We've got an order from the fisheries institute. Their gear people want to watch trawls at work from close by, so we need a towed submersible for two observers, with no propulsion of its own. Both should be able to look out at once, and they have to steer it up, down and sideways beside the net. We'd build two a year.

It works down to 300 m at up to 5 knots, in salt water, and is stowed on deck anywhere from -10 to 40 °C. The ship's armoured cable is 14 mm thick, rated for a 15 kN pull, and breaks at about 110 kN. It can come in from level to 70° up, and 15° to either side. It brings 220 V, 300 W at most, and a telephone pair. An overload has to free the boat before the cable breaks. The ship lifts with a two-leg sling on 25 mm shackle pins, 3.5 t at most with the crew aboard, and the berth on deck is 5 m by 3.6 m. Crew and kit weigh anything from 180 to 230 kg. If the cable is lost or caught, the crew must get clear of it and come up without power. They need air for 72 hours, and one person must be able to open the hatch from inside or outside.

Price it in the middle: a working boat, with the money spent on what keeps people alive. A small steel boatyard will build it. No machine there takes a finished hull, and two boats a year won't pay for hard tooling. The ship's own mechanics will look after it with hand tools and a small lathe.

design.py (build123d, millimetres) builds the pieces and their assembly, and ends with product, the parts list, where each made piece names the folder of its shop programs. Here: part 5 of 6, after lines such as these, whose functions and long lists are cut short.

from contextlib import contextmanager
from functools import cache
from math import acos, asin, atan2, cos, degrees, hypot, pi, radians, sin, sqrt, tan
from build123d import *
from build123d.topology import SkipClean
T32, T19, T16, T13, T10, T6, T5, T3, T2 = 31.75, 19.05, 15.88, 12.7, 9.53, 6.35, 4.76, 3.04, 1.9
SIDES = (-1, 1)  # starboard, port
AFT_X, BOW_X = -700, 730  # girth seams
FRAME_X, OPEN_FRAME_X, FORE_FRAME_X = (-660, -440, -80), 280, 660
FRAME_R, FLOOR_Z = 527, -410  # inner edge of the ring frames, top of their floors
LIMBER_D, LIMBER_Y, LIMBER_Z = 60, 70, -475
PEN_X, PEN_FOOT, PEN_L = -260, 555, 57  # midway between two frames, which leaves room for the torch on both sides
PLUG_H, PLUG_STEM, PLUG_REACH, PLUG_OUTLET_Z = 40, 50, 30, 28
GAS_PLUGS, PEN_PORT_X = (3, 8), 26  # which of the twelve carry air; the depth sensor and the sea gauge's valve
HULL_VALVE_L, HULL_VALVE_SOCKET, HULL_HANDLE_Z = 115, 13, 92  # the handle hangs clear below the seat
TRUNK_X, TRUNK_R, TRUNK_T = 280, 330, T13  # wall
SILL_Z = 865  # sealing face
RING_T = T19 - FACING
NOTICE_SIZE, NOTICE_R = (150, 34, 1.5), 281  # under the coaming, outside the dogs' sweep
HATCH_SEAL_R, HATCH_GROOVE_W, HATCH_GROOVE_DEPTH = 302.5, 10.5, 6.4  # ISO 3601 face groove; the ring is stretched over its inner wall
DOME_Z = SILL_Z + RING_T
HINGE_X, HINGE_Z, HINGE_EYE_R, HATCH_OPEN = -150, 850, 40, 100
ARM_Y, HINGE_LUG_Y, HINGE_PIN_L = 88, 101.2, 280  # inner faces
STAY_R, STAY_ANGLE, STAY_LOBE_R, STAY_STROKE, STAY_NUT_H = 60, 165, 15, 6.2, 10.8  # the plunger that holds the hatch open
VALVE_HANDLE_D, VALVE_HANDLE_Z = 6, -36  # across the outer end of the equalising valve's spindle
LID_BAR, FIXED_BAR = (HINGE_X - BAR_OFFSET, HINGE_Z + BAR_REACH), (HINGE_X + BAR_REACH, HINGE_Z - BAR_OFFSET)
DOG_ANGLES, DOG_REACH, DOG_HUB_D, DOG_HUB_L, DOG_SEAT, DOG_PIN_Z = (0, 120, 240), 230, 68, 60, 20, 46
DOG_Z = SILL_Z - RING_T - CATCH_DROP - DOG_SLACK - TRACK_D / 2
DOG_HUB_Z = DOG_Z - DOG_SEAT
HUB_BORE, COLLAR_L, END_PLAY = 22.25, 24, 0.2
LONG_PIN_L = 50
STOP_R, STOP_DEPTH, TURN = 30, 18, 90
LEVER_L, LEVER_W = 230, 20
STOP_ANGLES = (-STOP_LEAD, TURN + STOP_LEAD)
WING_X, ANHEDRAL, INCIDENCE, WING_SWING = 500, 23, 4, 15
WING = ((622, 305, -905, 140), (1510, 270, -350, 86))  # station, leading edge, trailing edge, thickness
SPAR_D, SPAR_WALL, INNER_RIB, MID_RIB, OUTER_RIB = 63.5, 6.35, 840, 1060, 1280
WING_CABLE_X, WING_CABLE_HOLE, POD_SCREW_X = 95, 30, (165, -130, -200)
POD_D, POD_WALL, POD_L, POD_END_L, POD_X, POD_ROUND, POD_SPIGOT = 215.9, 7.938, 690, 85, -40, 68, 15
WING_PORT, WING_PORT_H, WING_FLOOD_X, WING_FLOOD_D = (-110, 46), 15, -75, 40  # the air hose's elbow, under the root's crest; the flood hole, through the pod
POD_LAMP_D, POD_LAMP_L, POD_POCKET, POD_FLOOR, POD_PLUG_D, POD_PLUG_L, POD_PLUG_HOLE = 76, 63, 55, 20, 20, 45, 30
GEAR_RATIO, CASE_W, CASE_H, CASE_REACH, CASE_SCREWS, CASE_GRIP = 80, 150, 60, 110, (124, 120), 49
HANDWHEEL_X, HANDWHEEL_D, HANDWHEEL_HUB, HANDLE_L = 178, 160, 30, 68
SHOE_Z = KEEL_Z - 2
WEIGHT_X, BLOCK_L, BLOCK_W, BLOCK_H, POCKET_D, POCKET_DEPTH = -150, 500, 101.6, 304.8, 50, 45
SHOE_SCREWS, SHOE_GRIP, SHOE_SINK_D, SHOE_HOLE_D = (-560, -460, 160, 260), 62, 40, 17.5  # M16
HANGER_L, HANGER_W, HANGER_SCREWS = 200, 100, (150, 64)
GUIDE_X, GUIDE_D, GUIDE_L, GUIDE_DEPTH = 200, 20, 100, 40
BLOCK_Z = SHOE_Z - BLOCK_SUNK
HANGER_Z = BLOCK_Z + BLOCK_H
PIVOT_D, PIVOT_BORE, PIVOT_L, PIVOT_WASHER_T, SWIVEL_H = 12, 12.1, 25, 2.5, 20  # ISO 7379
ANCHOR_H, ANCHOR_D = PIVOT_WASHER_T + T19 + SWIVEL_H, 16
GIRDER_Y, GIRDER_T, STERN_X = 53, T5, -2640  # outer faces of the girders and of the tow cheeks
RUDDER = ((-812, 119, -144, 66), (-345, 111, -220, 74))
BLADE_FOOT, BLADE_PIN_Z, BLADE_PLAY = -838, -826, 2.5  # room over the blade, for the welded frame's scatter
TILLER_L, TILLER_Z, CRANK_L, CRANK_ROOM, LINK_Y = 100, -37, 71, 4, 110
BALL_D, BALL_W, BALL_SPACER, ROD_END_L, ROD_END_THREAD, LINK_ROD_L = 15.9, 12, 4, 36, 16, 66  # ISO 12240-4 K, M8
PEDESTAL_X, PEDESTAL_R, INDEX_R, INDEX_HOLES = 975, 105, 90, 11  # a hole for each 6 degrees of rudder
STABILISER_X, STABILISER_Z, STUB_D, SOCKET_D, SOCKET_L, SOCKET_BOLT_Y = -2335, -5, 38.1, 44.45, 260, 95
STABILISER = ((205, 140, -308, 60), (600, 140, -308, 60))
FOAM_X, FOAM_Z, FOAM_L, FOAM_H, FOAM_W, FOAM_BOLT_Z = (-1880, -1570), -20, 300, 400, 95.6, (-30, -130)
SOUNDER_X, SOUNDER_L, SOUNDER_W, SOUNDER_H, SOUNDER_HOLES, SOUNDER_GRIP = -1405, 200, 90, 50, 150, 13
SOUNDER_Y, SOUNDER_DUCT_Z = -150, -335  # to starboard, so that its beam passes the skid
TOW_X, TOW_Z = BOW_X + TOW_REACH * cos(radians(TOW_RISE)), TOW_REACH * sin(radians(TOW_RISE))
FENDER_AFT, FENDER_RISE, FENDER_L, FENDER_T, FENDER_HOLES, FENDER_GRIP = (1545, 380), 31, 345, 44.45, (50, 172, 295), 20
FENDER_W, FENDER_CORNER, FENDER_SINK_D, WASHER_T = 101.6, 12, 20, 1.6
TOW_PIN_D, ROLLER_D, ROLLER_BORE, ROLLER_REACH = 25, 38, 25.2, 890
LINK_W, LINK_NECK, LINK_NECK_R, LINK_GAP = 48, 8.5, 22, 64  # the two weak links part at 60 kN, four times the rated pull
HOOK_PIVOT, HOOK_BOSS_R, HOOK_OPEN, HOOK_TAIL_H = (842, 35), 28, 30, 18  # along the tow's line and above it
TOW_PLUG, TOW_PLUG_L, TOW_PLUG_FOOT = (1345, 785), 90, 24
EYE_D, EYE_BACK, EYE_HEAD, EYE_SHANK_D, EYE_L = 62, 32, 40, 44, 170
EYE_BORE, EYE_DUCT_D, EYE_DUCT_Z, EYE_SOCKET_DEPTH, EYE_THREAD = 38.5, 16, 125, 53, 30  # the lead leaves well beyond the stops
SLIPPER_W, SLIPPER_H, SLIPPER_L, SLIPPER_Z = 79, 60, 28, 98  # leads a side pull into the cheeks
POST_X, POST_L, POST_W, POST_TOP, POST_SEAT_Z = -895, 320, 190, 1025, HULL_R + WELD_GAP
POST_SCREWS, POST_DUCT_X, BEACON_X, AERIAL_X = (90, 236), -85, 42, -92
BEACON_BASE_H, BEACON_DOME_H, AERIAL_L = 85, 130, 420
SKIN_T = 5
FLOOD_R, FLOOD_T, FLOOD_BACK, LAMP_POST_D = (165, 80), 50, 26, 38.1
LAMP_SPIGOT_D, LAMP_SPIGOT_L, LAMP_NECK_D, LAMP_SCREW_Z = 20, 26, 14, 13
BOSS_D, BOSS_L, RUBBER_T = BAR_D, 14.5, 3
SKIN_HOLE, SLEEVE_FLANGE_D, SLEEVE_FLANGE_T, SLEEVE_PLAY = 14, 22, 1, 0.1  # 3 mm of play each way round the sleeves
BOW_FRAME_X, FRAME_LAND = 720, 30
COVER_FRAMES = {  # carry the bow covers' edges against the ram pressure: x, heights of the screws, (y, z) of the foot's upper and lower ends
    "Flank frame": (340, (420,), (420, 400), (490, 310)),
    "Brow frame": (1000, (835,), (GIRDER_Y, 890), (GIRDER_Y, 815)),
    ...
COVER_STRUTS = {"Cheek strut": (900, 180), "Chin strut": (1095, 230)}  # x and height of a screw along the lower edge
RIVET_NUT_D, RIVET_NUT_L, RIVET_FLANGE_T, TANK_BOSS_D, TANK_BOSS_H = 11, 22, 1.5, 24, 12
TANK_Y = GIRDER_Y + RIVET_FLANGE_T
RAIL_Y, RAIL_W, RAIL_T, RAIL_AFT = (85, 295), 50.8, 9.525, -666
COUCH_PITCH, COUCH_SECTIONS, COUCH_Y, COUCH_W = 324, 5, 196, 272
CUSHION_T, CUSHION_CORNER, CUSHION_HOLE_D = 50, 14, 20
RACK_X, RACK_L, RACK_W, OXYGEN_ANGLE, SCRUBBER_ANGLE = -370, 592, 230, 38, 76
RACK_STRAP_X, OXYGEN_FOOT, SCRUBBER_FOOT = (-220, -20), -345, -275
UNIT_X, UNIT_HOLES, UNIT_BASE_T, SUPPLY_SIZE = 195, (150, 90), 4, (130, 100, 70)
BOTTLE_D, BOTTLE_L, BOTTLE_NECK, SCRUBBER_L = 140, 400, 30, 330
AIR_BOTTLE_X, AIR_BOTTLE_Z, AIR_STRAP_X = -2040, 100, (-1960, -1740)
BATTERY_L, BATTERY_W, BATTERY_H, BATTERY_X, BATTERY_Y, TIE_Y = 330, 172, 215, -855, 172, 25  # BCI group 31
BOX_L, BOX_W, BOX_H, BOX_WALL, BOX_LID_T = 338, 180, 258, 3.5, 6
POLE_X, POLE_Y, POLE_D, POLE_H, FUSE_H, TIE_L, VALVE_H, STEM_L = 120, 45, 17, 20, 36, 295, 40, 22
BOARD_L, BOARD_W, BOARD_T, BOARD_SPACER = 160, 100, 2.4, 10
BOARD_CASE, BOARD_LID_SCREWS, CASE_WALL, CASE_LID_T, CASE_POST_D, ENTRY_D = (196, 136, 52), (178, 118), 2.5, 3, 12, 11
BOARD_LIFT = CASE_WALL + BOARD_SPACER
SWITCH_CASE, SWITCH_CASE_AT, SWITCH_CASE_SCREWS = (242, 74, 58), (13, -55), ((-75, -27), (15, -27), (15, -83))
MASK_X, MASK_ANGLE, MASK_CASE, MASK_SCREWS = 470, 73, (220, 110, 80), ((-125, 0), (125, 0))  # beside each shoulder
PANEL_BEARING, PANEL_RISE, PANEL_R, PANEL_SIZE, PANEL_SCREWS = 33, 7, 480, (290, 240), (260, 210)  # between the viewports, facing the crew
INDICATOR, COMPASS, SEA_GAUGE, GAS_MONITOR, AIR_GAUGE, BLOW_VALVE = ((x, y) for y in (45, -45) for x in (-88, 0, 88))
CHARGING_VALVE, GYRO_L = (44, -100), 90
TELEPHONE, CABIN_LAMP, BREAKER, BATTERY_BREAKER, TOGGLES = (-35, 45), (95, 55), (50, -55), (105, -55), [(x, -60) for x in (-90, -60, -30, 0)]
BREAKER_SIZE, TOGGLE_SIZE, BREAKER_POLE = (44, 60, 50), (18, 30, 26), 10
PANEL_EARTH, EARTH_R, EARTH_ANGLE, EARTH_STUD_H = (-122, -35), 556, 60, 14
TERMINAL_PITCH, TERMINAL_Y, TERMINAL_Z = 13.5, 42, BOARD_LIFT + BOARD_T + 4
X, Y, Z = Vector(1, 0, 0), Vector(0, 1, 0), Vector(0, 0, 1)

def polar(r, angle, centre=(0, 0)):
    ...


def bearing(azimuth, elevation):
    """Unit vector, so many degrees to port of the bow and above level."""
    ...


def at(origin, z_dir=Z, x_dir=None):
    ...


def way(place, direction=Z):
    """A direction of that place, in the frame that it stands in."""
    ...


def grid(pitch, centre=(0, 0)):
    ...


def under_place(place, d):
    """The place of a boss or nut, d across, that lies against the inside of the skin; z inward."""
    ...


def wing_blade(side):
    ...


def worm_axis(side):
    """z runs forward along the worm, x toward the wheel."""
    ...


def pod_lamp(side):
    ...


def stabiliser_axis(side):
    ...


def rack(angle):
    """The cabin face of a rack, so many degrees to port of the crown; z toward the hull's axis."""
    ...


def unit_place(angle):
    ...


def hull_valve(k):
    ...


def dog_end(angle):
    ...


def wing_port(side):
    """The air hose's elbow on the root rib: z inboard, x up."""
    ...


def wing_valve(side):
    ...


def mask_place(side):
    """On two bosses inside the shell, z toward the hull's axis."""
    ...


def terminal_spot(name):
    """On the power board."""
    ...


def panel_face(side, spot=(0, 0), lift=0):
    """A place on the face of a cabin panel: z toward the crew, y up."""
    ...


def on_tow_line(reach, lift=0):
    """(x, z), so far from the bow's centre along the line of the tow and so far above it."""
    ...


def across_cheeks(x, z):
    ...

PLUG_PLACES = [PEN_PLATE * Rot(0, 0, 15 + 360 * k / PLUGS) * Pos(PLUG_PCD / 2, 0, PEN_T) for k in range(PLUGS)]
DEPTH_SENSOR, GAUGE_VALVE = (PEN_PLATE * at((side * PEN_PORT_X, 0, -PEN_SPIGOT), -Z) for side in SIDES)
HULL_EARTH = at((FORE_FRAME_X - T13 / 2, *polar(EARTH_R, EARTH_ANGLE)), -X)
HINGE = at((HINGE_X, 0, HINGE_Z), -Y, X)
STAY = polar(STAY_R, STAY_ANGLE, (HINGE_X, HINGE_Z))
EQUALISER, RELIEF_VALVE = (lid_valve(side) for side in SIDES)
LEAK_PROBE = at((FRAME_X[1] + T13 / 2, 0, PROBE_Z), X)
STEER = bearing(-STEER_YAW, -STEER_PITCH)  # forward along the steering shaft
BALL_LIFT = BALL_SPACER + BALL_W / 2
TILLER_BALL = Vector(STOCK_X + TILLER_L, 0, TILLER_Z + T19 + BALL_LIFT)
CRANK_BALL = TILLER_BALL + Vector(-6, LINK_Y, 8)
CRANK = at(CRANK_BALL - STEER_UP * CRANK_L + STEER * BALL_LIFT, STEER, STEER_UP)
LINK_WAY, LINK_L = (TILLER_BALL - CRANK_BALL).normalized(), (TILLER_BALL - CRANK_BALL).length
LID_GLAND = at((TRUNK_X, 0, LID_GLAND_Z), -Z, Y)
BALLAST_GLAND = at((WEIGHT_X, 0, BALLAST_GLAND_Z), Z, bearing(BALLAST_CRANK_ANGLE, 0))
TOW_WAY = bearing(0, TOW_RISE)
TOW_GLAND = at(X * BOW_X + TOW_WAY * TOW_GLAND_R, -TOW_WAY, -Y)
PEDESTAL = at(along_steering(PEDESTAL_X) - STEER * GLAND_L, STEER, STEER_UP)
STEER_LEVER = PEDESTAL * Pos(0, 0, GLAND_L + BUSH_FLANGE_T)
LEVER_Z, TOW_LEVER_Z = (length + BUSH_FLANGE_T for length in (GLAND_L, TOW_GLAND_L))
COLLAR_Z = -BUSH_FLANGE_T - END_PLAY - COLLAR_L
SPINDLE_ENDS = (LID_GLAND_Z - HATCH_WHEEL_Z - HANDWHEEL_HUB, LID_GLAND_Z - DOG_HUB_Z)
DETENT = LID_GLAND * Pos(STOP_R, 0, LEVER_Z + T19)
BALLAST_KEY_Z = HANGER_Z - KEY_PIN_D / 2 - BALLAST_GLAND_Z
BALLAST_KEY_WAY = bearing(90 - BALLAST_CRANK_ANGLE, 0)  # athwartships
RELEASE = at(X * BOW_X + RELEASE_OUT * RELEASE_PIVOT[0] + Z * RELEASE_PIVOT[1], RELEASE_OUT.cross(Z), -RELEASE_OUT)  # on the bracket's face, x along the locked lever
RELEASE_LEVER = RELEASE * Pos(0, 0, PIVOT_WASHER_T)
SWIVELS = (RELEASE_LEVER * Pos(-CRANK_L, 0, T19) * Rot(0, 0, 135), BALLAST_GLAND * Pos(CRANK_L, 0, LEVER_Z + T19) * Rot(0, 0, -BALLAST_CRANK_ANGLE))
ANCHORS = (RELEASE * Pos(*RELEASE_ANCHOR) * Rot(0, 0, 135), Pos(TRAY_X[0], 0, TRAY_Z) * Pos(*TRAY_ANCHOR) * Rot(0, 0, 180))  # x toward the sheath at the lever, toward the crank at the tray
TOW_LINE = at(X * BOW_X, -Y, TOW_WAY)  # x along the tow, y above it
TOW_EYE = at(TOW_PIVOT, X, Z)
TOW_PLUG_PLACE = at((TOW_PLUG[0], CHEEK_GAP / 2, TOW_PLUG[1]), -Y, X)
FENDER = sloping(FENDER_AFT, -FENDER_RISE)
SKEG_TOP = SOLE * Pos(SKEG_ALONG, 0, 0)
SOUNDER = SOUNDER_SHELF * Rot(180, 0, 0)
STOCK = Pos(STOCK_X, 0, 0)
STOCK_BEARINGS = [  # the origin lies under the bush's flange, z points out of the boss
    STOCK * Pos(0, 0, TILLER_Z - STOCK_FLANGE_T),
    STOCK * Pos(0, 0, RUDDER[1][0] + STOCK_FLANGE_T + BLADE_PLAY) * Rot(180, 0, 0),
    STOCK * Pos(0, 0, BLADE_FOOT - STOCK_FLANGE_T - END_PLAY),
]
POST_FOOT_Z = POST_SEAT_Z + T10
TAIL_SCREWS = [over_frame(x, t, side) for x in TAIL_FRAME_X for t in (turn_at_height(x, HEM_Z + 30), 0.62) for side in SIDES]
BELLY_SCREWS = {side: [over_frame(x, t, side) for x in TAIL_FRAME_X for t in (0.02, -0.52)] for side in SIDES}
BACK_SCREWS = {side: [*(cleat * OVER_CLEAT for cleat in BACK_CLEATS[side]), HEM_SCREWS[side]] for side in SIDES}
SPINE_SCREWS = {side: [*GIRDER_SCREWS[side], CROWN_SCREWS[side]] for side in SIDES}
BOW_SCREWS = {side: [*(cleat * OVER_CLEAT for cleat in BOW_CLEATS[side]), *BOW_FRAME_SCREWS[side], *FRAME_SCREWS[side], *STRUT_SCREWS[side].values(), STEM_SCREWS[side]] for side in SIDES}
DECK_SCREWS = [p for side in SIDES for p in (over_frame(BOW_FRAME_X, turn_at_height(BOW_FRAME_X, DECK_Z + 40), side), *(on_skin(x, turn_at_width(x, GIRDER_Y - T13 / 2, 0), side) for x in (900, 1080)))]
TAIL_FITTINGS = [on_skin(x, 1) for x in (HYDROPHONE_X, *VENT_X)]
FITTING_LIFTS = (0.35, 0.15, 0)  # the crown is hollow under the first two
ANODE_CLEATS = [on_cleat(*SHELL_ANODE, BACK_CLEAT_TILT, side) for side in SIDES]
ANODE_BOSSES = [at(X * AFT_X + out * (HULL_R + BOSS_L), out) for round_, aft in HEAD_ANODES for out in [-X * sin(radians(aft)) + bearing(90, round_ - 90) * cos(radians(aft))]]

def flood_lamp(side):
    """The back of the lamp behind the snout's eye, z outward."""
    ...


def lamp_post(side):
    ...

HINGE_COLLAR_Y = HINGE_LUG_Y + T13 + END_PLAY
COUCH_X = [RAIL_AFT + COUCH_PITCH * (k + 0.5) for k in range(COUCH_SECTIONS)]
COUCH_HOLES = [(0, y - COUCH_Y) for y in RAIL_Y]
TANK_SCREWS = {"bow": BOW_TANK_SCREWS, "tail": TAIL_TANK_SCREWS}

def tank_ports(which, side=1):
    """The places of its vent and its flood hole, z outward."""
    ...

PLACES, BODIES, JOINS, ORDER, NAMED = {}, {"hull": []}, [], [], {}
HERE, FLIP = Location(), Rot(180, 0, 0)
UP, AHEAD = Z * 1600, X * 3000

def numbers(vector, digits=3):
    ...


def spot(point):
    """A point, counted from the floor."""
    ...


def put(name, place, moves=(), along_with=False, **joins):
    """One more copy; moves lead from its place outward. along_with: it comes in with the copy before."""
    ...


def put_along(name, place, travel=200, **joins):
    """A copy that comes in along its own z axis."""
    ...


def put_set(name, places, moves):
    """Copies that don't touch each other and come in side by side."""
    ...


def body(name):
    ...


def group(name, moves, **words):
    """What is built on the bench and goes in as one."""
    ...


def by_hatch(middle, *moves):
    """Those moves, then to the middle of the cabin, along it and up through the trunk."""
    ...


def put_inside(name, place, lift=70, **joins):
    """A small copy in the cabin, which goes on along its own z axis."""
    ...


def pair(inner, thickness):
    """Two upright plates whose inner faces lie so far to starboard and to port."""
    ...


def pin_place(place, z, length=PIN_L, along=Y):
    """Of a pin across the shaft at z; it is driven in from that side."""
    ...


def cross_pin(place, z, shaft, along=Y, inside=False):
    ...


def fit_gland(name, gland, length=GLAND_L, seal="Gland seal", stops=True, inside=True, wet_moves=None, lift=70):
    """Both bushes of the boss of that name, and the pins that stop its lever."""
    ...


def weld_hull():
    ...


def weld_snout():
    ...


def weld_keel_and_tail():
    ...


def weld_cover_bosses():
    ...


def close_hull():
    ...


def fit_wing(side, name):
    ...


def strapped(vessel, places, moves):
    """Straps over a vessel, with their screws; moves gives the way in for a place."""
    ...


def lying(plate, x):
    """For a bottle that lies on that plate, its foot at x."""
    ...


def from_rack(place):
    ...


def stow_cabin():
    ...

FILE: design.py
def furnish_cabin():
    for side in SIDES:
        for angle, name, foot, length in ((OXYGEN_ANGLE, "Oxygen bottle", OXYGEN_FOOT, BOTTLE_L + BOTTLE_NECK), (SCRUBBER_ANGLE, "Scrubber", SCRUBBER_FOOT, SCRUBBER_L)):
            plate = rack(side * angle)
            vessel = put(name, lying(plate, foot), by_hatch(plate * Pos(foot + length / 2, 0, BOTTLE_D / 2), way(plate) * 200))
            strapped(vessel, [plate * Pos(x, 0, 0) for x in RACK_STRAP_X], from_rack)
    for name, angle in (("Oxygen controller", -OXYGEN_ANGLE), ("Oxygen controller", OXYGEN_ANGLE), ("Power supply", -SCRUBBER_ANGLE)):
        place = unit_place(angle)
        put(name, place, from_rack(place))
        put_set("Unit screw", [place * Pos(*p, UNIT_BASE_T) for p in grid(UNIT_HOLES)], from_rack(place))
    place = unit_place(SCRUBBER_ANGLE)
    put("Board case", place, from_rack(place))
    put_set("Board spacer", [place * Pos(*p, CASE_WALL) for p in grid(UNIT_HOLES)], from_rack(place))
    put("Power board", place * Pos(0, 0, BOARD_LIFT), from_rack(place))
    put_set("Board screw", [place * Pos(*p, BOARD_LIFT + BOARD_T) for p in grid(UNIT_HOLES)], from_rack(place))
    lid = place * Pos(0, 0, BOARD_CASE[2])
    put("Board lid", lid, from_rack(lid))
    put_set("Unit screw", [lid * Pos(*p, CASE_LID_T) for p in grid(BOARD_LID_SCREWS)], from_rack(lid))
    for case in (mask_place(side) for side in SIDES):
        put("Breathing set", case, from_rack(case))
        put_set("Cabin screw", [case * Pos(*p, UNIT_BASE_T) for p in MASK_SCREWS], from_rack(case))
    put("Leak probe", LEAK_PROBE, by_hatch(LEAK_PROBE, X * 30))
    dials = {
        -1: (("Depth gauge", INDICATOR), ("Compass", COMPASS), ("Sea gauge", SEA_GAUGE), ("Gas monitor", GAS_MONITOR), ("Air gauge", AIR_GAUGE), ("Blow valve", BLOW_VALVE), ("Charging valve", CHARGING_VALVE)),
        1: (("Telephone", TELEPHONE), ("Cabin lamp", CABIN_LAMP)),
    }
    for side, panel_name in zip(SIDES, ("Instrument panel", "Switch panel")):
        with group(panel_name.lower(), by_hatch(panel_face(side), way(panel_face(side)) * 300)):
            put(panel_name, panel_face(side, lift=-T3))
            for name, p in dials[side]:
                put_along(name, panel_face(side, p))
                put_along("Thin nut M16", panel_face(side, p, -T3) * FLIP)
            if side > 0:
                for name, nut, p in (("Main breaker", "Thin nut M16", BREAKER), ("Battery breaker", "Thin nut M16", BATTERY_BREAKER), *(("Switch", "Thin nut M12", p) for p in TOGGLES)):
                    put_along(name, panel_face(side, p, -T3), -200)
                    put_along(nut, panel_face(side, p))
                put_along("Earth stud", panel_face(side, PANEL_EARTH, -T3) * FLIP)
                put_along("Nut M6", panel_face(side, PANEL_EARTH))
                put_along("Switch case", panel_face(side, SWITCH_CASE_AT, -T3 - SWITCH_CASE[2]), -200)
                put_set("Unit screw", [panel_face(side, p) for p in SWITCH_CASE_SCREWS], way(panel_face(side)) * 200)
        for p in grid(PANEL_SCREWS):
            put_inside("Cabin screw", panel_face(side, p), 200)
    for k, (x, side) in enumerate((x, side) for x in COUCH_X for side in SIDES):
        place = Pos(x, side * COUCH_Y, FLOOR_Z + RAIL_T) * Rot(0, 0, 90 - 90 * side)
        moves = by_hatch(place * Pos(0, 0, T5 + CUSHION_T), Z * 20, Y * side * 8, Z * 305)
        with group(f"couch section {k + 1}", moves):
            board = put("Couch board", place)
            put_along("Cushion", place * Pos(0, 0, T5), glue=board)
        put_set("Cabin screw", [place * Pos(*p, T5) for p in COUCH_HOLES], by_hatch(place, Z * 350))


def fit_plunger(name, owner, place, moves):
    """The indexing plunger of that name, on the body owner."""
    with body(owner):
        NAMED[name + " plunger"] = put("Plunger body", place, moves)
    with body(f"{name} safety pin"):
        NAMED[name + " safety pin"] = put("Safety pin", place * Pos(0, 0, STAY_STROKE * (name == "hatch")), along_with=True)
    NAMED[name + " plunger place"] = place


def lock_lever(name, owner, lever_place, radius=STOP_R):
    place = lever_place * Pos(radius, 0, T19)
    fit_plunger(name, owner, place, by_hatch(place, way(place) * 70))


def fit_ballast_release():
    put("Keel shoe", Pos(0, 0, SHOE_Z), -UP)
    put_set("Shoe screw", [Pos(x, 0, SHOE_Z - SHOE_GRIP) * FLIP for x in SHOE_SCREWS], -UP)
    with group("drop weight", -UP):
        with body("ballast release"):
            shaft = put("Ballast rod", BALLAST_GLAND)
            put_along("Release key", pin_place(BALLAST_GLAND, BALLAST_KEY_Z, along=BALLAST_KEY_WAY), press=shaft)
        with body("drop weight"):
            hanger = Pos(WEIGHT_X, 0, HANGER_Z)
            put("Weight hanger", hanger, UP)
            weight = put("Drop weight", Pos(WEIGHT_X, 0, BLOCK_Z), -UP)
            put_set("Hanger screw", [hanger * Pos(*p, T13) for p in grid(HANGER_SCREWS)], UP)
            for side in SIDES:
                put("Guide pin", hanger * Pos(side * GUIDE_X, 0, -GUIDE_DEPTH), UP, press=weight)
        with body("ballast release"):
            put("Collar", BALLAST_GLAND * Pos(0, 0, COLLAR_Z), UP)
            cross_pin(BALLAST_GLAND, COLLAR_Z + COLLAR_L / 2, shaft)
    with body("ballast release"):
        crank = BALLAST_GLAND * Pos(0, 0, LEVER_Z)
        put("Ballast crank", crank, by_hatch(crank, Z * 30, Y * -25, Z * 130, X * -60, Y * -150))
        pin = pin_place(BALLAST_GLAND, LEVER_Z + T19 / 2)
        put("Cross pin", pin, by_hatch(pin, way(pin) * 50, Z * 300), press=shaft)
        put("Cable swivel", SWIVELS[1], by_hatch(SWIVELS[1], Z * 30, Y * 150, Z * 250))
    put("Cable anchor", ANCHORS[1], by_hatch(ANCHORS[1], Z * 15, Y * 120, Z * 250))
    put_inside("Cable anchor", ANCHORS[0])
    NAMED["ballast stops"] = [put_inside("Stop pin", RELEASE * Pos(*polar(STOP_R, angle), -T13), press="Release bracket-1") for angle in STOP_ANGLES]
    put_inside("Pivot washer", RELEASE)
    with body("ballast lever"):
        NAMED["ballast lever"] = put("Release lever", RELEASE_LEVER, by_hatch(RELEASE_LEVER * Pos(80, 0, 0), way(RELEASE) * 70))
        put_inside("Cable swivel", SWIVELS[0])
    put_inside("Pivot washer", RELEASE_LEVER * Pos(0, 0, T19))
    put_inside("Pivot screw", RELEASE)
    lock_lever("ballast", "ballast lever", RELEASE_LEVER)


def fit_tow_gear():
    lever_place, hub = TOW_GLAND * Pos(0, 0, TOW_LEVER_Z), across_cheeks(*on_tow_line(*HOOK_PIVOT))
    with body("tow release"):
        shaft = put("Tow rod", TOW_GLAND, TOW_WAY * 900)
        NAMED["tow lever"] = put("Hand lever", lever_place, by_hatch(lever_place * Pos(LEVER_L / 2, 0, 0), way(TOW_GLAND) * 90))
        cross_pin(TOW_GLAND, TOW_LEVER_Z + T19 / 2, shaft, inside=True)
    lock_lever("tow", "tow release", lever_place)
    with group("tow shoe", TOW_WAY * 900):
        roller, eye = across_cheeks(*on_tow_line(ROLLER_REACH)), across_cheeks(TOW_X, TOW_Z)
        with body("tow shoe"):
            links = [put("Weak link", TOW_LINE * Pos(ROLLER_REACH, 0, LINK_GAP / 2))]
            pins = [put_along(name, place, press=links) for name, place in (("Tow pin", roller), ("Eye pin", eye))]
            put_along("Tow roller", roller)
        with body("tow eye"):
            tow_eye = put("Tow eye", TOW_EYE, Y * 200)
            put_along("Slipper", TOW_EYE * Pos(0, 0, SLIPPER_Z))
            put_along("Slipper pin", pin_place(TOW_EYE, SLIPPER_Z, SLIPPER_H, X), press=tow_eye)
            put_along("Cable barrel", TOW_EYE * Pos(0, 0, EYE_L))
        with body("tow shoe"):
            put("Weak link", TOW_LINE * Pos(ROLLER_REACH, 0, -LINK_GAP / 2 - T6), Y * 200, press=pins)
    with body("tow hook"), group("tow hook", [TOW_WAY * 3, way(TOW_LINE, Y) * 60, UP]):
        hook = put("Tow hook", TOW_LINE * Pos(0, 0, -T16 / 2))
        put_along("Hook hub", hub, press=hook)
    put_along("Tow pin", hub, 900, press=["Tow cheek-1", "Tow cheek-2"])
    put("Tow plug", TOW_PLUG_PLACE, UP)
    put_along("Plug screw", TOW_PLUG_PLACE * Pos(0, 0, -T13) * FLIP, 900)
    put_along("Fender", FENDER, -900)
    for name, z in (("Washer", 0), ("Long screw", WASHER_T)):
        put_set(name, [FENDER * Pos(x, 0, -FENDER_GRIP - z) * FLIP for x in FENDER_HOLES], way(FENDER) * -900)


def fit_steering():
    for k, place in enumerate(STOCK_BEARINGS):
        put("Stock bush", place, [way(place) * 60, Y * 900] if k else UP, press=f"Stock boss-{k + 1}")
    skeg_ribs = ["Skeg foot rib-1", "Skeg head rib-1"]
    port = put("Port skeg skin", SKEG_TOP, Y * 900, glue=skeg_ribs)
    put("Starboard skeg skin", SKEG_TOP, Y * -900, glue=[*skeg_ribs, port])
    tiller_ball, crank_ball = Pos(TILLER_BALL), at(CRANK_BALL, -STEER)
    with body("rudder"):
        with group("rudder blade", Y * 900):
            blade_tube = put("Rudder tube", STOCK)
            ribs = [put_along(name, STOCK * Pos(0, 0, z), 600, weld=blade_tube) for name, z in (("Rudder foot rib", RUDDER[0][0]), ("Rudder head rib", RUDDER[1][0] - T5))]
            port = put("Port rudder skin", STOCK, Y * 300, glue=ribs)
            put("Starboard rudder skin", STOCK, Y * -300, glue=[*ribs, port])
        with group("rudder stock", UP):
            stock = put("Rudder stock", STOCK)
            put_along("Tiller", STOCK * Pos(0, 0, TILLER_Z))
            put_along("Stock pin", pin_place(STOCK, TILLER_Z + T19 / 2, LONG_PIN_L), press=stock)
        put_along("Stock pin", pin_place(STOCK, BLADE_PIN_Z, LONG_PIN_L), 900, press=stock)
        put("Ball spacer", tiller_ball * Pos(0, 0, -BALL_LIFT), UP)
    collar = PEDESTAL * Pos(0, 0, COLLAR_Z)
    with body("steering"):
        put("Collar", collar, by_hatch(collar, STEER * -30))
        shaft = put_along("Steering shaft", CRANK, -3900)
        pin = pin_place(collar, COLLAR_L / 2)
        put("Cross pin", pin, by_hatch(pin, way(pin) * 50, Y * -130, Z * 250), press=shaft)
        NAMED["pedestal lever"] = put("Steering lever", STEER_LEVER, by_hatch(STEER_LEVER * Pos(LEVER_L / 2, 0, 0), STEER * 30, Z * 200))
        pin = pin_place(STEER_LEVER, T19 / 2)
        put("Cross pin", pin, by_hatch(pin, way(pin) * 50, STEER * 20, Z * 200), press=shaft)
        put("Steering crank", CRANK, [STEER * -40, Y * 900])
        cross_pin(CRANK, T19 / 2, shaft, along=-Y)
        put("Ball spacer", crank_ball * Pos(0, 0, -BALL_LIFT), Y * 900)
    lock_lever("steering", "steering", STEER_LEVER, INDEX_R)
    with group("drag link", [X * -25, Y * 900]):
        with body("drag link"):
            put("Link rod", at(CRANK_BALL + LINK_WAY * (LINK_L + LINK_ROD_L) / 2, LINK_WAY))
        for owner, ball, inward in (("steering", crank_ball, LINK_WAY), ("rudder", tiller_ball, -LINK_WAY)):
            with body("drag link"):
                put_along("Thin nut M8", at(ball.position + inward * ROD_END_L, inward), -100)
                put("Rod end", at(ball.position, inward.cross(way(ball).cross(inward)), inward), inward * -100)
            with body(owner):
                put("Rod end ball", ball, along_with=True)
    with body("rudder"):
        put("Long screw", tiller_ball * Pos(0, 0, BALL_W / 2), UP)
    with body("steering"):
        put("Long screw", crank_ball * Pos(0, 0, BALL_W / 2), [STEER * -40, Y * 900])


def fit_lamps_and_tanks():
    for side, name in zip(SIDES, ("Starboard", "Port")):
        for which, plate, screw, moves in (("bow", T13, "Bow tank screw", [Z * 60, Y * side * 900]), ("tail", GIRDER_T, "Tail tank screw", Y * side * 900)):
            nuts, vent = [at((x, side * TANK_Y, z), Y * -side) for x, z in TANK_SCREWS[which]], tank_ports(which, side)[0]
            with group(f"{name.lower()} {which} tank", moves):
                tank = put(f"{name} {which} tank", HERE)
                for nut in nuts:
                    put_along("Rivet nut", nut, crimp=tank)
                put_along("Tank boss", vent, weld=tank)
                put_along("Vent valve", vent * Pos(0, 0, TANK_BOSS_H))
            for nut in nuts:
                put(screw, nut * Pos(0, 0, RIVET_FLANGE_T + plate), [way(nut) * 35, *([X * -60, UP] if nut.position.Z > 450 or which == "tail" else [-UP])])
        put_along("Flood lamp", flood_lamp(side), 900)
        grub = lamp_post(side)[0] * at((LAMP_NECK_D / 2 + 16, 0, LAMP_SCREW_Z), X)
        put("Lamp screw", grub, [way(grub) * 40, bearing(side * 150, 0) * 900])
        put("Vent valve", wing_valve(side), [X * 20, UP])
        put("Thin nut M16", wing_valve(side) * Pos(0, 0, -T5) * FLIP, [X * -20, UP])


def fit_outside():
    def sideways(place):
        return way(place) * 900

    put_set("Buoyancy block", [at((x, 0, FOAM_Z), -Y, X) for x in FOAM_X], UP)
    bolts = [at((x, -GIRDER_Y, z), -Y) for x in FOAM_X for z in FOAM_BOLT_Z]
    put_set("Block bolt", bolts, Y * -900)
    put_set("Lock nut M10", [bolt * Pos(0, 0, -2 * GIRDER_Y) * FLIP for bolt in bolts], Y * 900)
    put_along("Echo sounder", SOUNDER, 150)
    put_set("Sounder screw", [SOUNDER * Pos(side * SOUNDER_HOLES / 2, 0, SOUNDER_GRIP) for side in SIDES], way(SOUNDER) * 900)
    for side in SIDES:
        girder = at((0, side * GIRDER_Y, AIR_BOTTLE_Z), Y * side, X)
        bottle = put("Air bottle", lying(girder, AIR_BOTTLE_X), sideways(girder))
        strapped(bottle, [girder * Pos(x, 0, 0) for x in AIR_STRAP_X], sideways)
    for seat in (*ANODE_CLEATS, *ANODE_BOSSES):
        put_along("Anode", seat, 150)
        put_along("Cover screw", seat * Pos(0, 0, SKIN_T), 150)
    cap = Pos(POST_X, 0, POST_TOP)
    with group("post", UP):
        foot = put("Post foot", Pos(POST_X, 0, POST_FOOT_Z))
        shell = put("Post shell", Pos(POST_X, 0, POST_FOOT_Z + T10), UP, weld=foot)
        put("Post cap", cap * Pos(0, 0, -T19), UP, weld=shell)
        put("Beacon base", cap * Pos(BEACON_X, 0, 0), UP)
        put("Beacon dome", cap * Pos(BEACON_X, 0, BEACON_BASE_H), along_with=True)
        put("Aerial", cap * Pos(AERIAL_X, 0, 0), UP)
    put_set("Flange screw", [Pos(*p, POST_FOOT_Z + T10) for p in grid(POST_SCREWS, (POST_X, 0))], UP)

def screw_down(screws):
    for screw in screws:
        put_along("Cover sleeve", screw, 100)
        put_along("Cover screw", screw * Pos(0, 0, SLEEVE_FLANGE_T), 100)


def fit_cover(name, moves, screws):
    put(name, HERE, moves)
    screw_down(screws)


def fit_fairings():
    for side, name in zip(SIDES, ("Starboard", "Port")):
        fit_cover(f"{name} belly cover", Y * side * 900, BELLY_SCREWS[side])
        axis, (root, tip) = stabiliser_axis(side), (row[0] for row in STABILISER)
        with group(f"{name.lower()} stabiliser", Y * side * 900):
            spar = put("Stabiliser spar", axis)
            ribs = [put_along(rib_name, axis * Pos(0, 0, z), 600, weld=spar) for rib_name, z in (("Stabiliser rib", root), ("Stabiliser tip", tip - T6))]
            first = put("Stabiliser skin", axis, way(axis, Y) * 200, glue=ribs)
            put("Stabiliser skin", axis * Pos(0, 0, root + tip) * FLIP, way(axis, Y) * -200, glue=[*ribs, first])
        bolt = Pos(STABILISER_X, side * SOCKET_BOLT_Y, STABILISER_Z + SOCKET_D / 2)
        put("Stabiliser bolt", bolt, UP)
        put("Lock nut M8", bolt * Pos(0, 0, -SOCKET_D) * FLIP, [Z * -18, X * -60, UP])
    with group("tail cover", UP):
        put("Tail cover", HERE)
        for name, place, lift in zip(("Hydrophone", "Air vent", "Air vent"), TAIL_FITTINGS, FITTING_LIFTS):
            put_along(name, place * Pos(0, 0, lift))
            put_along("Rubber washer", under_place(place, 20), 300)
            put_along("Thin nut M16", under_place(place, 20) * Pos(0, 0, 0.9 * RUBBER_T), 300)
    screw_down(TAIL_SCREWS)
    for side, name in zip(SIDES, ("Starboard", "Port")):
        fit_cover(f"{name} bow cover", Y * side * 900, BOW_SCREWS[side])
    fit_cover("Deck", UP, DECK_SCREWS)


def fit_hatch():
    put("Notice plate", at((TRUNK_X - NOTICE_R, 0, SILL_Z - RING_T), -Z, Y), [Z * -60, X * NOTICE_R, UP], glue="Coaming-1")
    put("Hatch seal", Pos(TRUNK_X, 0, SILL_Z - HATCH_GROOVE_DEPTH / 2), UP, press="Coaming-1")
    for k, (side, place) in enumerate(zip(SIDES, pair(HINGE_LUG_Y, T13)), 1):
        put("Hinge bush", place * Pos(HINGE_X, HINGE_Z), Y * side * 900, press=f"Hinge lug-{k}")
    with body("latch"), group("latch", UP, turn={"at": spot(LID_GLAND.position), "axis": [0, 0, 1], "angle": 60}):
        hub_place = Pos(TRUNK_X, 0, DOG_HUB_Z)
        hub = put("Dog hub", hub_place)
        for angle in DOG_ANGLES:
            put_along("Dog", at((TRUNK_X, 0, DOG_Z), bearing(angle, 0)), 300, weld=hub)
        for k, angle in enumerate(DOG_ANGLES, 1):
            put_along("Track stud", dog_end(angle))
            with body(f"dog roller {k}"):
                put("Track roller", dog_end(angle), along_with=True)
        spindle = put("Latch spindle", LID_GLAND, UP)
        cross_pin(hub_place, DOG_PIN_Z, spindle, along=X)
        NAMED["lid lever"] = put("Latch arm", LID_GLAND * Pos(0, 0, LEVER_Z), UP)
        cross_pin(LID_GLAND, LEVER_Z + T19 / 2, spindle)
        put("Detent body", DETENT, [Z * -32, Y * 300])
        with body("latch detent"):
            put("Detent pin", DETENT, along_with=True)
    with group("hatch spring", UP):
        put("Spring sleeve", HINGE)
        put_along("Hatch spring", HINGE)
    with body("lid"), group("lid", UP):
        ring = put("Lid ring", Pos(TRUNK_X, 0, DOME_Z) * Rot(0, 180, 0))
        dome = put("Lid dome", Pos(TRUNK_X, 0, DOME_Z), UP, weld=ring)
        NAMED["lid"] = put("Gland boss", LID_GLAND, UP, weld=dome)
        for place in (EQUALISER, RELIEF_VALVE):
            put_along("Valve boss", place * FLIP, weld=dome)
        arms = [put("Hinge arm", place, UP, weld=dome) for place in pair(ARM_Y, T13)]
        put_along("Spring bar", at((LID_BAR[0], 0, LID_BAR[1]), Y), 500, weld=arms)
        for side, arm, place in zip(SIDES, arms, pair(ARM_Y, T13)):
            put("Hinge bush", place * Pos(HINGE_X, HINGE_Z), Y * side * 200, press=arm)
        valve = put_along("Equalising valve", EQUALISER)
        put_along("Valve handle", pin_place(EQUALISER, VALVE_HANDLE_Z, LONG_PIN_L), -200, press=valve)
        put_along("Relief valve", RELIEF_VALVE)
        fit_gland("lid", LID_GLAND, inside=False)
    with body("latch"):
        put("Collar", LID_GLAND * Pos(0, 0, COLLAR_Z), UP)
        put("Cross pin", pin_place(LID_GLAND, COLLAR_Z + COLLAR_L / 2), [X * 60, UP], press=spindle)
        wheel = LID_GLAND * Pos(0, 0, SPINDLE_ENDS[0] + HANDWHEEL_HUB) * Rot(0, 180, 0)
        put("Hatch handwheel", wheel, UP)
        put("Cross pin", pin_place(wheel, HANDWHEEL_HUB / 2), [X * 50, UP], press=spindle)
    pin = put_along("Hinge pin", HINGE, 900)
    for place in (HINGE * Pos(0, 0, HINGE_COLLAR_Y), HINGE * FLIP * Pos(0, 0, HINGE_COLLAR_Y)):
        put_along("Collar", place, 900)
        cross_pin(place, COLLAR_L / 2, pin, along=Y * round(way(place, Y).Z))
    stay = at((STAY[0], HINGE_LUG_Y + T13, STAY[1]), Y)
    with group("hatch stay", Y * 900):
        fit_plunger("hatch", "hull", stay * Pos(0, 0, STAY_NUT_H), ())
        put_along("Nut M12", stay, -60)


def fit_back():
    for side, name in zip(SIDES, ("Starboard", "Port")):
        with group(f"{name.lower()} back", Y * side * 900):
            flank = put(f"{name} back cover", HERE)
            put(f"{name} spine cover", HERE, UP, glue=flank)
        screw_down([*BACK_SCREWS[side], *SPINE_SCREWS[side]])


def lay_out():
    weld_hull()
    weld_snout()
    weld_keel_and_tail()
    weld_cover_bosses()
    close_hull()
    for side, name in zip(SIDES, ("starboard", "port")):
        fit_wing(side, name)
    fit_ballast_release()
    fit_tow_gear()
    fit_lamps_and_tanks()
    fit_outside()
    stow_cabin()
    fit_steering()
    furnish_cabin()
    fit_fairings()
    fit_hatch()
    fit_back()


def copies(name, piece):
    return [place * piece for place in PLACES[name]]


# ---------------------------------------------------------------- cables and hoses
EARTH_WIRE = "#8cb420 rubber"  # green and yellow
DIAL_BEND_R, BOARD_BEND_R = 48, 30  # where the leads turn, behind the panels and beside the board
TIGHT_BEND = 3.5  # a bend's radius in diameters, where the bow head leaves no more room


def round_hull(x, angle, r):
    """So many degrees to port of the crown."""
    return X * x + bearing(90, 90 - angle) * r


def lane(start, end, angle, r):
    steps = max(1, round(abs(end - start) / 300))
    return [round_hull(start + (end - start) * k / steps, angle, r) for k in range(steps + 1)]


def hoop(x, start, end, r):
    steps = max(1, round(abs(end - start) / 18))
    return [round_hull(x, start + (end - start) * k / steps, r) for k in range(steps + 1)]


def lead(place, start, length=40):
    """Leaves a terminal at start, along the z axis of its place."""
    return [(place * Pos(*start)).position, (place * Pos(*start) * Pos(0, 0, length)).position]


def swept_lead(place, length, radius):
    """Leaves a terminal along the z axis of its place, and bends round toward x."""
    bend = (Pos(radius - x, 0, length + z) for x, z in (polar(radius, angle) for angle in (30, 60, 90)))
    return [*lead(place, (0, 0, 0), length), *((place * p).position for p in bend)]


def outlet(k):
    return lead(PLUG_PLACES[k] * at((PLUG_REACH, 0, PLUG_OUTLET_Z), X), (0, 0, 0), 35)


def stem(k):
    return lead(PLUG_PLACES[k] * FLIP, (0, 0, PLUG_STEM), 60)


def terminal(name, end=1):
    """Out through the side of the board's case, and along that to its fore (1) or after (-1) end."""
    (x, y), (length, width, _) = terminal_spot(name), BOARD_CASE
    side = y / TERMINAL_Y
    case = unit_place(SCRUBBER_ANGLE)
    out = swept_lead(case * at((x, side * BOARD_W / 2, TERMINAL_Z), Y * side, (end, 0, 0.4)), (width - BOARD_W) / 2, BOARD_BEND_R)
    return [*out, (case * Pos(end * (length / 2 + 22), side * (width / 2 + 24), 48)).position]


def past_panel(side, y):
    """Out past the panel's outer edge and aft along the bow head."""
    return [panel_face(side, (-side * 180, y, -55)).position, X * BOW_X + bearing(side * 70, 26) * 520]


def behind_panel(side, p, depth, radius=DIAL_BEND_R):
    """From a terminal on the panel's back."""
    return [*swept_lead(panel_face(side, p, -T3) * at(-Z * depth, -Z, X * -side), 4, radius), *past_panel(side, p[1] / 2)]


def behind_case(p, depth, d):
    """The same for a switch's lead of diameter d, through the floor of the case."""
    return [*swept_lead(panel_face(1, p, -T3) * at(-Z * depth, -Z, (-1, 0.4, 0)), SWITCH_CASE[2] - depth, TIGHT_BEND * d), *past_panel(1, p[1] / 2)]


def cable(d, points, finish="black rubber"):
    """points: on the hull, or (body, point)."""
    owners, spots = zip(*(p if isinstance(p[0], str) else ("hull", p) for p in map(tuple, points)))
    spots = [Vector(p) for p in spots]
    legs = [(b - a).normalized() for a, b in zip(spots, spots[1:])]
    headings = [legs[0], legs[0], *((a + b).normalized() for a, b in zip(legs[1:-2], legs[2:-1])), legs[-1], legs[-1]]
    return {"d": d, "finish": finish, "through": [[owner, spot(p), numbers(h)] for owner, p, h in zip(owners, spots, headings)]}


def outside_cables():
    def round_trunk(k, side, n):
        """In lane n."""
        round_plate = [Vector(PEN_X, side * 200, 650)] if PLUG_PLACES[k].position.X < PEN_X else []
        return [*outlet(k), *round_plate, Vector(-60, side * (130 + 30 * n), 630 - 10 * n), round_hull(40, side * (27 + 3 * n), 630), round_hull(230, side * (37 + 2 * n), 618)]

    def over_tank(k, side, n):
        """Through the bow frame, and forward on top of the tank."""
        y = 160 + 25 * n
        return [*round_trunk(k, side, n), Vector(470, side * (y + 190), 600), Vector(BOW_FRAME_X - 90, side * (y + 50), 730), *(Vector(x, side * y, 750) for x in (BOW_FRAME_X + 30, 1100))]

    def aft(k, side, n):
        round_plate = [round_hull(PEN_X + 110, side * 14, 670), round_hull(PEN_X - 40, side * 19, 635)] if PLUG_PLACES[k].position.X > PEN_X else []
        return [*outlet(k), *round_plate, *lane(-480, -680, side * (9 + 4 * n), 625)]

    def past_post(k, side, n):
        return [*aft(k, side, n), Vector(-900, side * (150 + 25 * n), 572 - 12 * n)]

    def to_tail(k, side, n):
        """And on between the girders."""
        return [*past_post(k, side, n), Vector(-1030, side * 70, 530 + 12 * n), Vector(-1110, side * 25, 490 + 20 * n), Vector(-1240, side * 20, 330 + 20 * n)]

    def up_post(k, side, x):
        duct = Vector(POST_X + POST_DUCT_X, side * 32, POST_SEAT_Z)
        return [*aft(k, side, 1), Vector(-880, side * 150, 585), Vector(-965, side * 95, 550), duct - Z * 25, duct + Z * 60, Vector(POST_X + x, 0, POST_TOP - 90), Vector(POST_X + x, 0, POST_TOP - 20)]

    def valve(which, side, toward, height):
        """Leaves the side of a vent valve, so high over its foot."""
        place = tank_ports(which, side)[0]
        middle, across = (place * Pos(0, 0, TANK_BOSS_H + height)).position, way(place).cross(toward).cross(way(place)).normalized()
        return [middle + across * 20, middle + across * 50]

    duct = [("tow eye", p) for p in lead(TOW_EYE * at((8, 0, EYE_DUCT_Z), X), (0, 0, 0), 70)[::-1]]
    socket, plug = (lead(TOW_PLUG_PLACE * at((end * TOW_PLUG_L / 2, 0, TOW_PLUG_FOOT + 4), X * end), (0, 0, 0), 25) for end in SIDES)
    runs = [cable(12, [*over_tank(0, 1, 0), (1185, 110, 755), (1222, 40, 770), *socket[::-1]]), cable(12, [*plug, (1530, 4, 775), *duct])]
    for side, name, flood, pod in ((-1, "starboard", 10, 9), (1, "port", 1, 2)):
        lamp = lead(flood_lamp(side) * at((-FLOOD_R[0], 0, FLOOD_T / 2), -X), (0, 0, 0), 35)
        runs.append(cable(8, [*round_trunk(flood, side, 2), round_hull(480, side * 49, 616), round_hull(BOW_FRAME_X, side * 57, 616), (880, side * 515, 305), *lamp[::-1]]))
        blade, root, tip = wing_blade(side), WING[0][0], WING[1][0]
        inside = [(WING_CABLE_X, side * -28, root - 14), *((WING_CABLE_X, 0, z) for z in (root, root + 45, MID_RIB, tip - 30, tip + 30)), (WING_CABLE_X + 15, 20, tip + POD_D / 2 - 10)]
        slack = [(x, y, tip + POD_D / 2 + z) for x, y, z in ((80, 45, 40), (-40, 55, 20), (-100, 0, 0), (-40, -35, 0), (80, 0, 20))]  # lets the lamp come out far enough to be unplugged
        wing = [*((blade * Pos(*p)).position for p in (*inside, *slack)), *lead(pod_lamp(side) * FLIP, (0, 0, POD_PLUG_L))[::-1]]
        down = [*outlet(pod), round_hull(-60, side * 34, 625), round_hull(200, side * 52, 615), round_hull(450, side * 66, 610), round_hull(490, side * 82, 607), round_hull(WING_X + 50, side * 94, 608), round_hull(WING_X + 85, side * 106, 611)]
        runs.append(cable(7, [*down, *((f"{name} wing", p) for p in wing)], "#c2401c rubber"))
        elbow = [(f"{name} wing", p) for p in lead(wing_port(side) * at((22, 0, WING_PORT_H / 2), X), (0, 0, 0), 25)]
        rising = [round_hull(x, side * angle, r) for x, angle, r in ((365, 97, 612), (385, 87, 607), (400, 76, 612), (470, 60, 634), (600, 40, 690))]
        runs.append(cable(10, [*elbow, *rising, *lead(wing_valve(side) * FLIP, (0, 0, 18), 35)[::-1]], "#c2401c rubber"))
    for k, n, d, height, finish in ((11, 0, 6, VALVE_H - 10, "black rubber"), (8, 1, 10, 12, "blue rubber")):
        runs.append(cable(d, [*over_tank(k, -1, n), *valve("bow", -1, -X, height)[::-1]], finish))
        runs.append(cable(d, [*valve("bow", -1, Y - X * 2, height), *((1245, side * 62, 725 + height) for side in SIDES), *valve("bow", 1, -Y - X * 2, height)[::-1]], finish))
        for side in SIDES:
            back = [Vector(x, side * (215 + 25 * n), z) for x, z in ((1130, 745), (850, 775))]
            runs.append(cable(d, [*valve("bow", side, Y * side - X * 2, height), *back, *lead(wing_valve(side) * at((20, 0, height), X), (0, 0, 0), 25)[::-1]], finish))
        runs.append(cable(d, [*past_post(k, -1, 2 + n), (-1050, -215, 480), *valve("tail", -1, -Y, height)[::-1]], finish))
        runs.append(cable(d, [*valve("tail", -1, Z, height), *((-1090, side * 62, 590 - height) for side in SIDES), *valve("tail", 1, Z, height)[::-1]], finish))
    neck, bottle_y = AIR_BOTTLE_X + BOTTLE_L + BOTTLE_NECK, GIRDER_Y + BOTTLE_D / 2
    for side in SIDES:
        runs.append(cable(10, [*to_tail(3, 1, 2), (-1440, 0, 245), (-1500, side * 40, 245), (-1540, side * 100, 215), (neck + 60, side * bottle_y, AIR_BOTTLE_Z + 20), (neck + 25, side * bottle_y, AIR_BOTTLE_Z), (neck, side * bottle_y, AIR_BOTTLE_Z)][0 if side > 0 else 8 :], "blue rubber"))
    runs += [cable(7, up_post(4, 1, BEACON_X)), cable(7, up_post(7, -1, AERIAL_X))]
    runs.append(cable(7, [*to_tail(5, 1, 0), (-1345, 0, 315), *lead(TAIL_FITTINGS[0] * FLIP, (0, 0, 24), 35)[::-1]]))
    runs.append(cable(7, [*to_tail(6, -1, 0), (-1345, -10, 220), (-1375, 0, 60), (-1385, 0, -200), (-1395, -5, -300), (SOUNDER_X, -GIRDER_Y + 12, SOUNDER_DUCT_Z), (SOUNDER_X, SOUNDER_Y + 25, SOUNDER_DUCT_Z + 10), *lead(SOUNDER * FLIP, (0, 0, 0), 15)[::-1]]))
    return runs


def release_cable():
    """Push-pull, from the lever's tail down the bow head and aft through the limber holes to the crank."""
    lever_end, crank_end = (("ballast " + name, (place * Pos(0, 0, SWIVEL_H)).position) for name, place in zip(("lever", "release"), SWIVELS))
    upper, lower = ([(place * Pos(x, 0, ANCHOR_H)).position for x in (-25, 25)] for place in ANCHORS)
    down = [X * BOW_X + bearing(azimuth, elevation) * 568 for azimuth, elevation in ((31, 24), (33, 0), (34, -24), (38, -46), (50, -68))]
    return cable(8, [lever_end, *upper, *down, *((x, LIMBER_Y, LIMBER_Z - 5) for x in (FORE_FRAME_X + 40, FORE_FRAME_X - 60, OPEN_FRAME_X)), *lower, crank_end], "red rubber")


def cabin_cables():
    def down(side, n, end):
        """From under the crown down that side, ahead of the racks, in lane n."""
        return [round_hull(-115, side * 17, 490 - 4 * n), *hoop(-45 + 8 * n, side * 33, side * end, 500)]

    def across(n, start, end):
        return [*down(1, n, start)[::-1], *down(-1, n, end)]

    def off_board(name, angle, n):
        return [*terminal(name), round_hull(-30 + 6 * n, angle, 425)]

    def ahead(side, n):
        return lane(130, 700, side * (52 + 1.2 * n), 480)

    supply, battery_z = unit_place(-SCRUBBER_ANGLE), FLOOR_Z + BOX_WALL + BATTERY_H + POLE_H
    mains_in, dc_out = (lead(supply * at((SUPPLY_SIZE[0] / 2, y, 40), X), (0, 0, 0), 50) for y in (-25, 25))
    breaker, isolator = ([behind_case((p[0] + side * BREAKER_POLE, p[1]), BREAKER_SIZE[2], d) for side in SIDES] for p, d in ((BREAKER, 10), (BATTERY_BREAKER, 7)))
    earth = lead(HULL_EARTH, (0, 0, EARTH_STUD_H), 45)[::-1]
    runs = [cable(10, [*stem(0), *down(1, 11, 40), *ahead(1, -3), *breaker[0][::-1]])]
    runs.append(cable(10, [*breaker[1], *ahead(1, -1)[::-1], *across(10, 42, 52), *mains_in[::-1]]))
    runs.append(cable(4, [*stem(0), *down(1, 12, 40), *ahead(1, -5)[:-1], *earth], EARTH_WIRE))
    runs.append(cable(4, [*lead(supply * at((SUPPLY_SIZE[0] / 2, 0, 20), X), (0, 0, 0), 50), *across(12, 42, 52)[::-1], *ahead(1, -6)[:-1], *earth], EARTH_WIRE))
    runs.append(cable(4, [*behind_panel(1, PANEL_EARTH, EARTH_STUD_H, DIAL_BEND_R / 2), round_hull(700, 44, 490), round_hull(600, 38, 500), *earth], EARTH_WIRE))
    runs.append(cable(8, [*dc_out, *across(9, 60, 60)[::-1], *terminal("supply")[::-1]]))
    for n, (k, name) in enumerate(((1, "port flood lamp"), (10, "starboard flood lamp"), (2, "port pod lamp"), (9, "starboard pod lamp"), (4, "beacon"), (11, "vent valves"))):
        past_valve = [(PEN_X - 5, 25, 485)] if k == GAS_PLUGS[0] + 1 else []
        runs.append(cable(6, [*stem(k), *past_valve, *down(1, n, 60), *terminal(name)[::-1]]))
    for n, p in enumerate(TOGGLES):
        runs.append(cable(6, [*off_board(f"switch {n + 1}", 70, n), *ahead(1, 2 + n), *behind_case(p, TOGGLE_SIZE[2], 6)[::-1]]))
    poles = {(side, end): [Vector(BATTERY_X + end * POLE_X, side * (BATTERY_Y + POLE_Y), battery_z + z) for z in (0, 40)] for side in SIDES for end in SIDES}
    fused = [poles[1, 1][0] + Z * (FUSE_H - POLE_H), poles[1, 1][1]]
    runs.append(cable(7, [*fused, Vector(-690, 250, -75), *lane(-560, -150, 106, 480), round_hull(-30, 98, 490), round_hull(50, 76, 490), *ahead(1, 8), *isolator[1][::-1]], "red rubber"))
    runs.append(cable(7, [*off_board("battery", 70, 5), *ahead(1, 7), *isolator[0][::-1]], "red rubber"))
    runs.append(cable(7, [*off_board("battery", 94, 1), round_hull(-50, 101, 490), *lane(-150, -560, 103, 480), Vector(-700, 200, -80), Vector(-715, -150, -80), *poles[-1, 1][::-1]]))
    runs.append(cable(7, [*poles[1, -1], (BATTERY_X - POLE_X, 0, battery_z + 90), *poles[-1, -1][::-1]]))
    for side, name in zip(SIDES, ("starboard", "port")):
        fan = lead(lying(rack(side * SCRUBBER_ANGLE), SCRUBBER_FOOT), (0, 30, SCRUBBER_L - 6), 40)[::-1]
        detour = [*across(8, 60, 62), round_hull(-150, -SCRUBBER_ANGLE, 395)] if side < 0 else [round_hull(-260, 65, 410)]
        runs.append(cable(5, [*terminal(f"{name} scrubber", -side), *detour, *fan]))
        detour = across(7, 60, 84) if side < 0 else [round_hull(-20, 86, 470)]
        runs.append(cable(5, [*terminal(f"{name} wing sensor"), *detour, round_hull(200, side * 97, 480), *lead(worm_axis(side) * FLIP, (-25, 0, CASE_W / 2))[::-1]]))
        plate = rack(side * OXYGEN_ANGLE)
        runs.append(cable(8, [*lead(lying(plate, OXYGEN_FOOT), (0, 0, BOTTLE_L + BOTTLE_NECK), 10), *lead(plate * at((UNIT_X - 72, 0, BOTTLE_D / 2), -X), (0, 0, 0), 10)[::-1]], "blue rubber"))
    runs.append(cable(5, [*terminal("leak probe"), round_hull(-45, 90, 470), round_hull(-150, 99, 505), *hoop(-300, 108, 162, 555), *lead(LEAK_PROBE, (0, 0, 25), 35)[::-1]]))

    def dial(side, p):
        return behind_panel(side, p, STEM_L - T3)[::-1]

    def hose_end(k):
        return [*lead(hull_valve(k), (0, 0, HULL_VALVE_L), 10), (PEN_X + 40, -100, 415)]

    for n, (name, p) in enumerate((("telephone", TELEPHONE), ("cabin", CABIN_LAMP))):
        runs.append(cable(6, [*off_board(name, 66, n + 2), *ahead(1, -2 - 2 * n), *dial(1, p)]))
    for n, (name, p) in enumerate((("indicator", INDICATOR), ("cabin", GAS_MONITOR))):
        runs.append(cable(6, [*terminal(name), *across(5 + n, 60, 42), *ahead(-1, n), *dial(-1, p)]))
    for n, k in enumerate((0, 5, 7)):
        runs.append(cable(5, [*stem(k), *down(1, 6 + n, 40), *ahead(1, -7 - n), *dial(1, TELEPHONE)]))
    lines = ((stem(6), INDICATOR, 5, "black"), (lead(DEPTH_SENSOR, (0, 0, 50), 25), INDICATOR, 5, "black"), (hose_end(3), AIR_GAUGE, 8, "blue"), (hose_end(8), BLOW_VALVE, 8, "blue"), (lead(GAUGE_VALVE, (0, 0, 50), 25), SEA_GAUGE, 4, "blue"))
    for n, (start, p, d, colour) in enumerate(lines):
        runs.append(cable(d, [*start, *down(-1, n, 42), *ahead(-1, 2 + n), *dial(-1, p)], colour + " rubber"))
    for start, end, finish in ((AIR_GAUGE, BLOW_VALVE, "blue rubber"), (AIR_GAUGE, CHARGING_VALVE, "blue rubber"), (INDICATOR, COMPASS, "black rubber")):
        span = Vector(end) - Vector(start)
        first, last = (swept_lead(panel_face(-1, p) * at(-Z * STEM_L, -Z, toward), 4, span.length / 2) for p, toward in ((start, span), (end, -span)))
        runs.append(cable(6, [*first, *last[-2::-1]], finish))
    runs.append(release_cable())
    return runs


# ---------------------------------------------------------------- materials and finishes
ORANGE, WHITE, DARK = "#c2401c paint", "#e4e4e0 paint", "#2a2c2e paint"
STEEL, STAINLESS, BRONZE, ALLOY, ALLOY_SHEET = "structural steel S355", "stainless steel 316", "phosphor bronze", "aluminium 6061-T6", "aluminium 5052-H32"
MADE = {
    (STEEL, ORANGE): (
        "Upper shell", "Lower shell", "Bow head", "Aft head", "Ring frame", "Open frame", "Fore frame", "Aft lug", "Fore lug",
        "Catch", "Lid dome", "Hinge arm", "Hinge lug", "Spring bar",
        "Port keel plate", "Starboard keel plate", "Keel deck", "Aft ballast", "Fore ballast", "Drop weight", "Weight hanger", "Skid", "Heel", "Tail girder", "Sole plate", "Sounder shelf", "Fore tail frame", "Mid tail frame", "Transom",
        "Skeg spar", "Skeg foot rib", "Skeg head rib", "Stabiliser socket", "Stabiliser spar", "Stabiliser tip", "Stock bridge", "Stock boss", "Pedestal", "Tunnel", "Release bracket",
        "Rudder tube", "Rudder foot rib", "Rudder head rib", "Tow cheek", "Tow stop", "Fender plate", "Post web", "Post seat", "Bow frame", "Cover boss", "Back cleat", "Bow cleat", *COVER_FRAMES, *COVER_STRUTS, "Stem gusset", "Crown strut", "Lamp post",
        "Couch rail", "Rack", "Reserve rack", "Panel post", "Battery shelf", "Battery cradle", "Trim tray",
    ),
    (STAINLESS, ORANGE): ("Window seat", "Penetrator seat", "Coaming", "Lid ring", "Valve boss", "Gland boss", "Tow gland boss", "Wing boss"),  # every face that a seal lies on
    (STEEL, WHITE): ("Trunk", "Trunk ring", "Wing spar", "Wing root rib", "Wing inner rib", "Wing mid rib", "Wing outer rib", "Wing tip rib", "Pod rail", "Stabiliser rib"),
    (STEEL, "grey paint"): ("Drive plate", "Battery clamp", "Trim weight"),
    (STAINLESS, DARK): ("Window retainer", "Air vent"),
    (STAINLESS, "stainless steel"): (
        "Penetrator plate", "Hinge pin", "Latch spindle", "Dog hub", "Dog", "Collar", "Hand lever", "Latch arm", "Steering lever", "Release lever", "Ballast rod", "Ballast crank", "Tow rod", "Wing shaft", "Rudder stock", "Tiller",
        "Steering crank", "Ball spacer", "Steering shaft", "Weak link", "Tow pin", "Tow eye", "Cable barrel", "Bottle strap",
    ),
    ("stainless steel 2205", "stainless steel"): ("Eye pin",),
    ("wear steel 450 HB", DARK): ("Tow hook",),
    ("spring steel", ORANGE): ("Hatch spring",),
    (BRONZE, "bronze"): ("Gland bush", "Wing bush", "Hook hub", "Tow roller"),
    (ALLOY, ORANGE): ("Pod tube", "Pod nose", "Pod tail"),
    (ALLOY_SHEET, ORANGE): ("Post foot", "Post shell", "Post cap"),
    (ALLOY_SHEET, "grey paint"): ("Couch board", "Switch panel", "Instrument panel"),
    ("ductile iron", ORANGE): ("Keel shoe",),
    ("ASA", "#e4e4e0 plastic"): ("Tail cover", "Port back cover", "Starboard back cover", "Port spine cover", "Starboard spine cover", "Port bow cover", "Starboard bow cover", "Wing skin A", "Wing skin B", "Stabiliser skin"),
    ("ASA", "#c2401c plastic"): ("Deck", "Port belly cover", "Starboard belly cover", "Port skeg skin", "Starboard skeg skin", "Port rudder skin", "Starboard rudder skin"),
    ("acrylic", "clear"): ("Window",),
    ("acetal (POM)", "white plastic"): ("Stock bush", "Spring sleeve", "Slipper"),
    ("HDPE", "black plastic"): ("Fender",),
    ("HDPE", "white plastic"): ("Port bow tank", "Starboard bow tank", "Port tail tank", "Starboard tail tank"),
    ("rubber NBR", "black rubber"): ("Window gasket",),
    ("foam", "dark blue foam"): ("Cushion",),
    ("FR4", "green plastic"): ("Power board",),
}  # fmt: skip
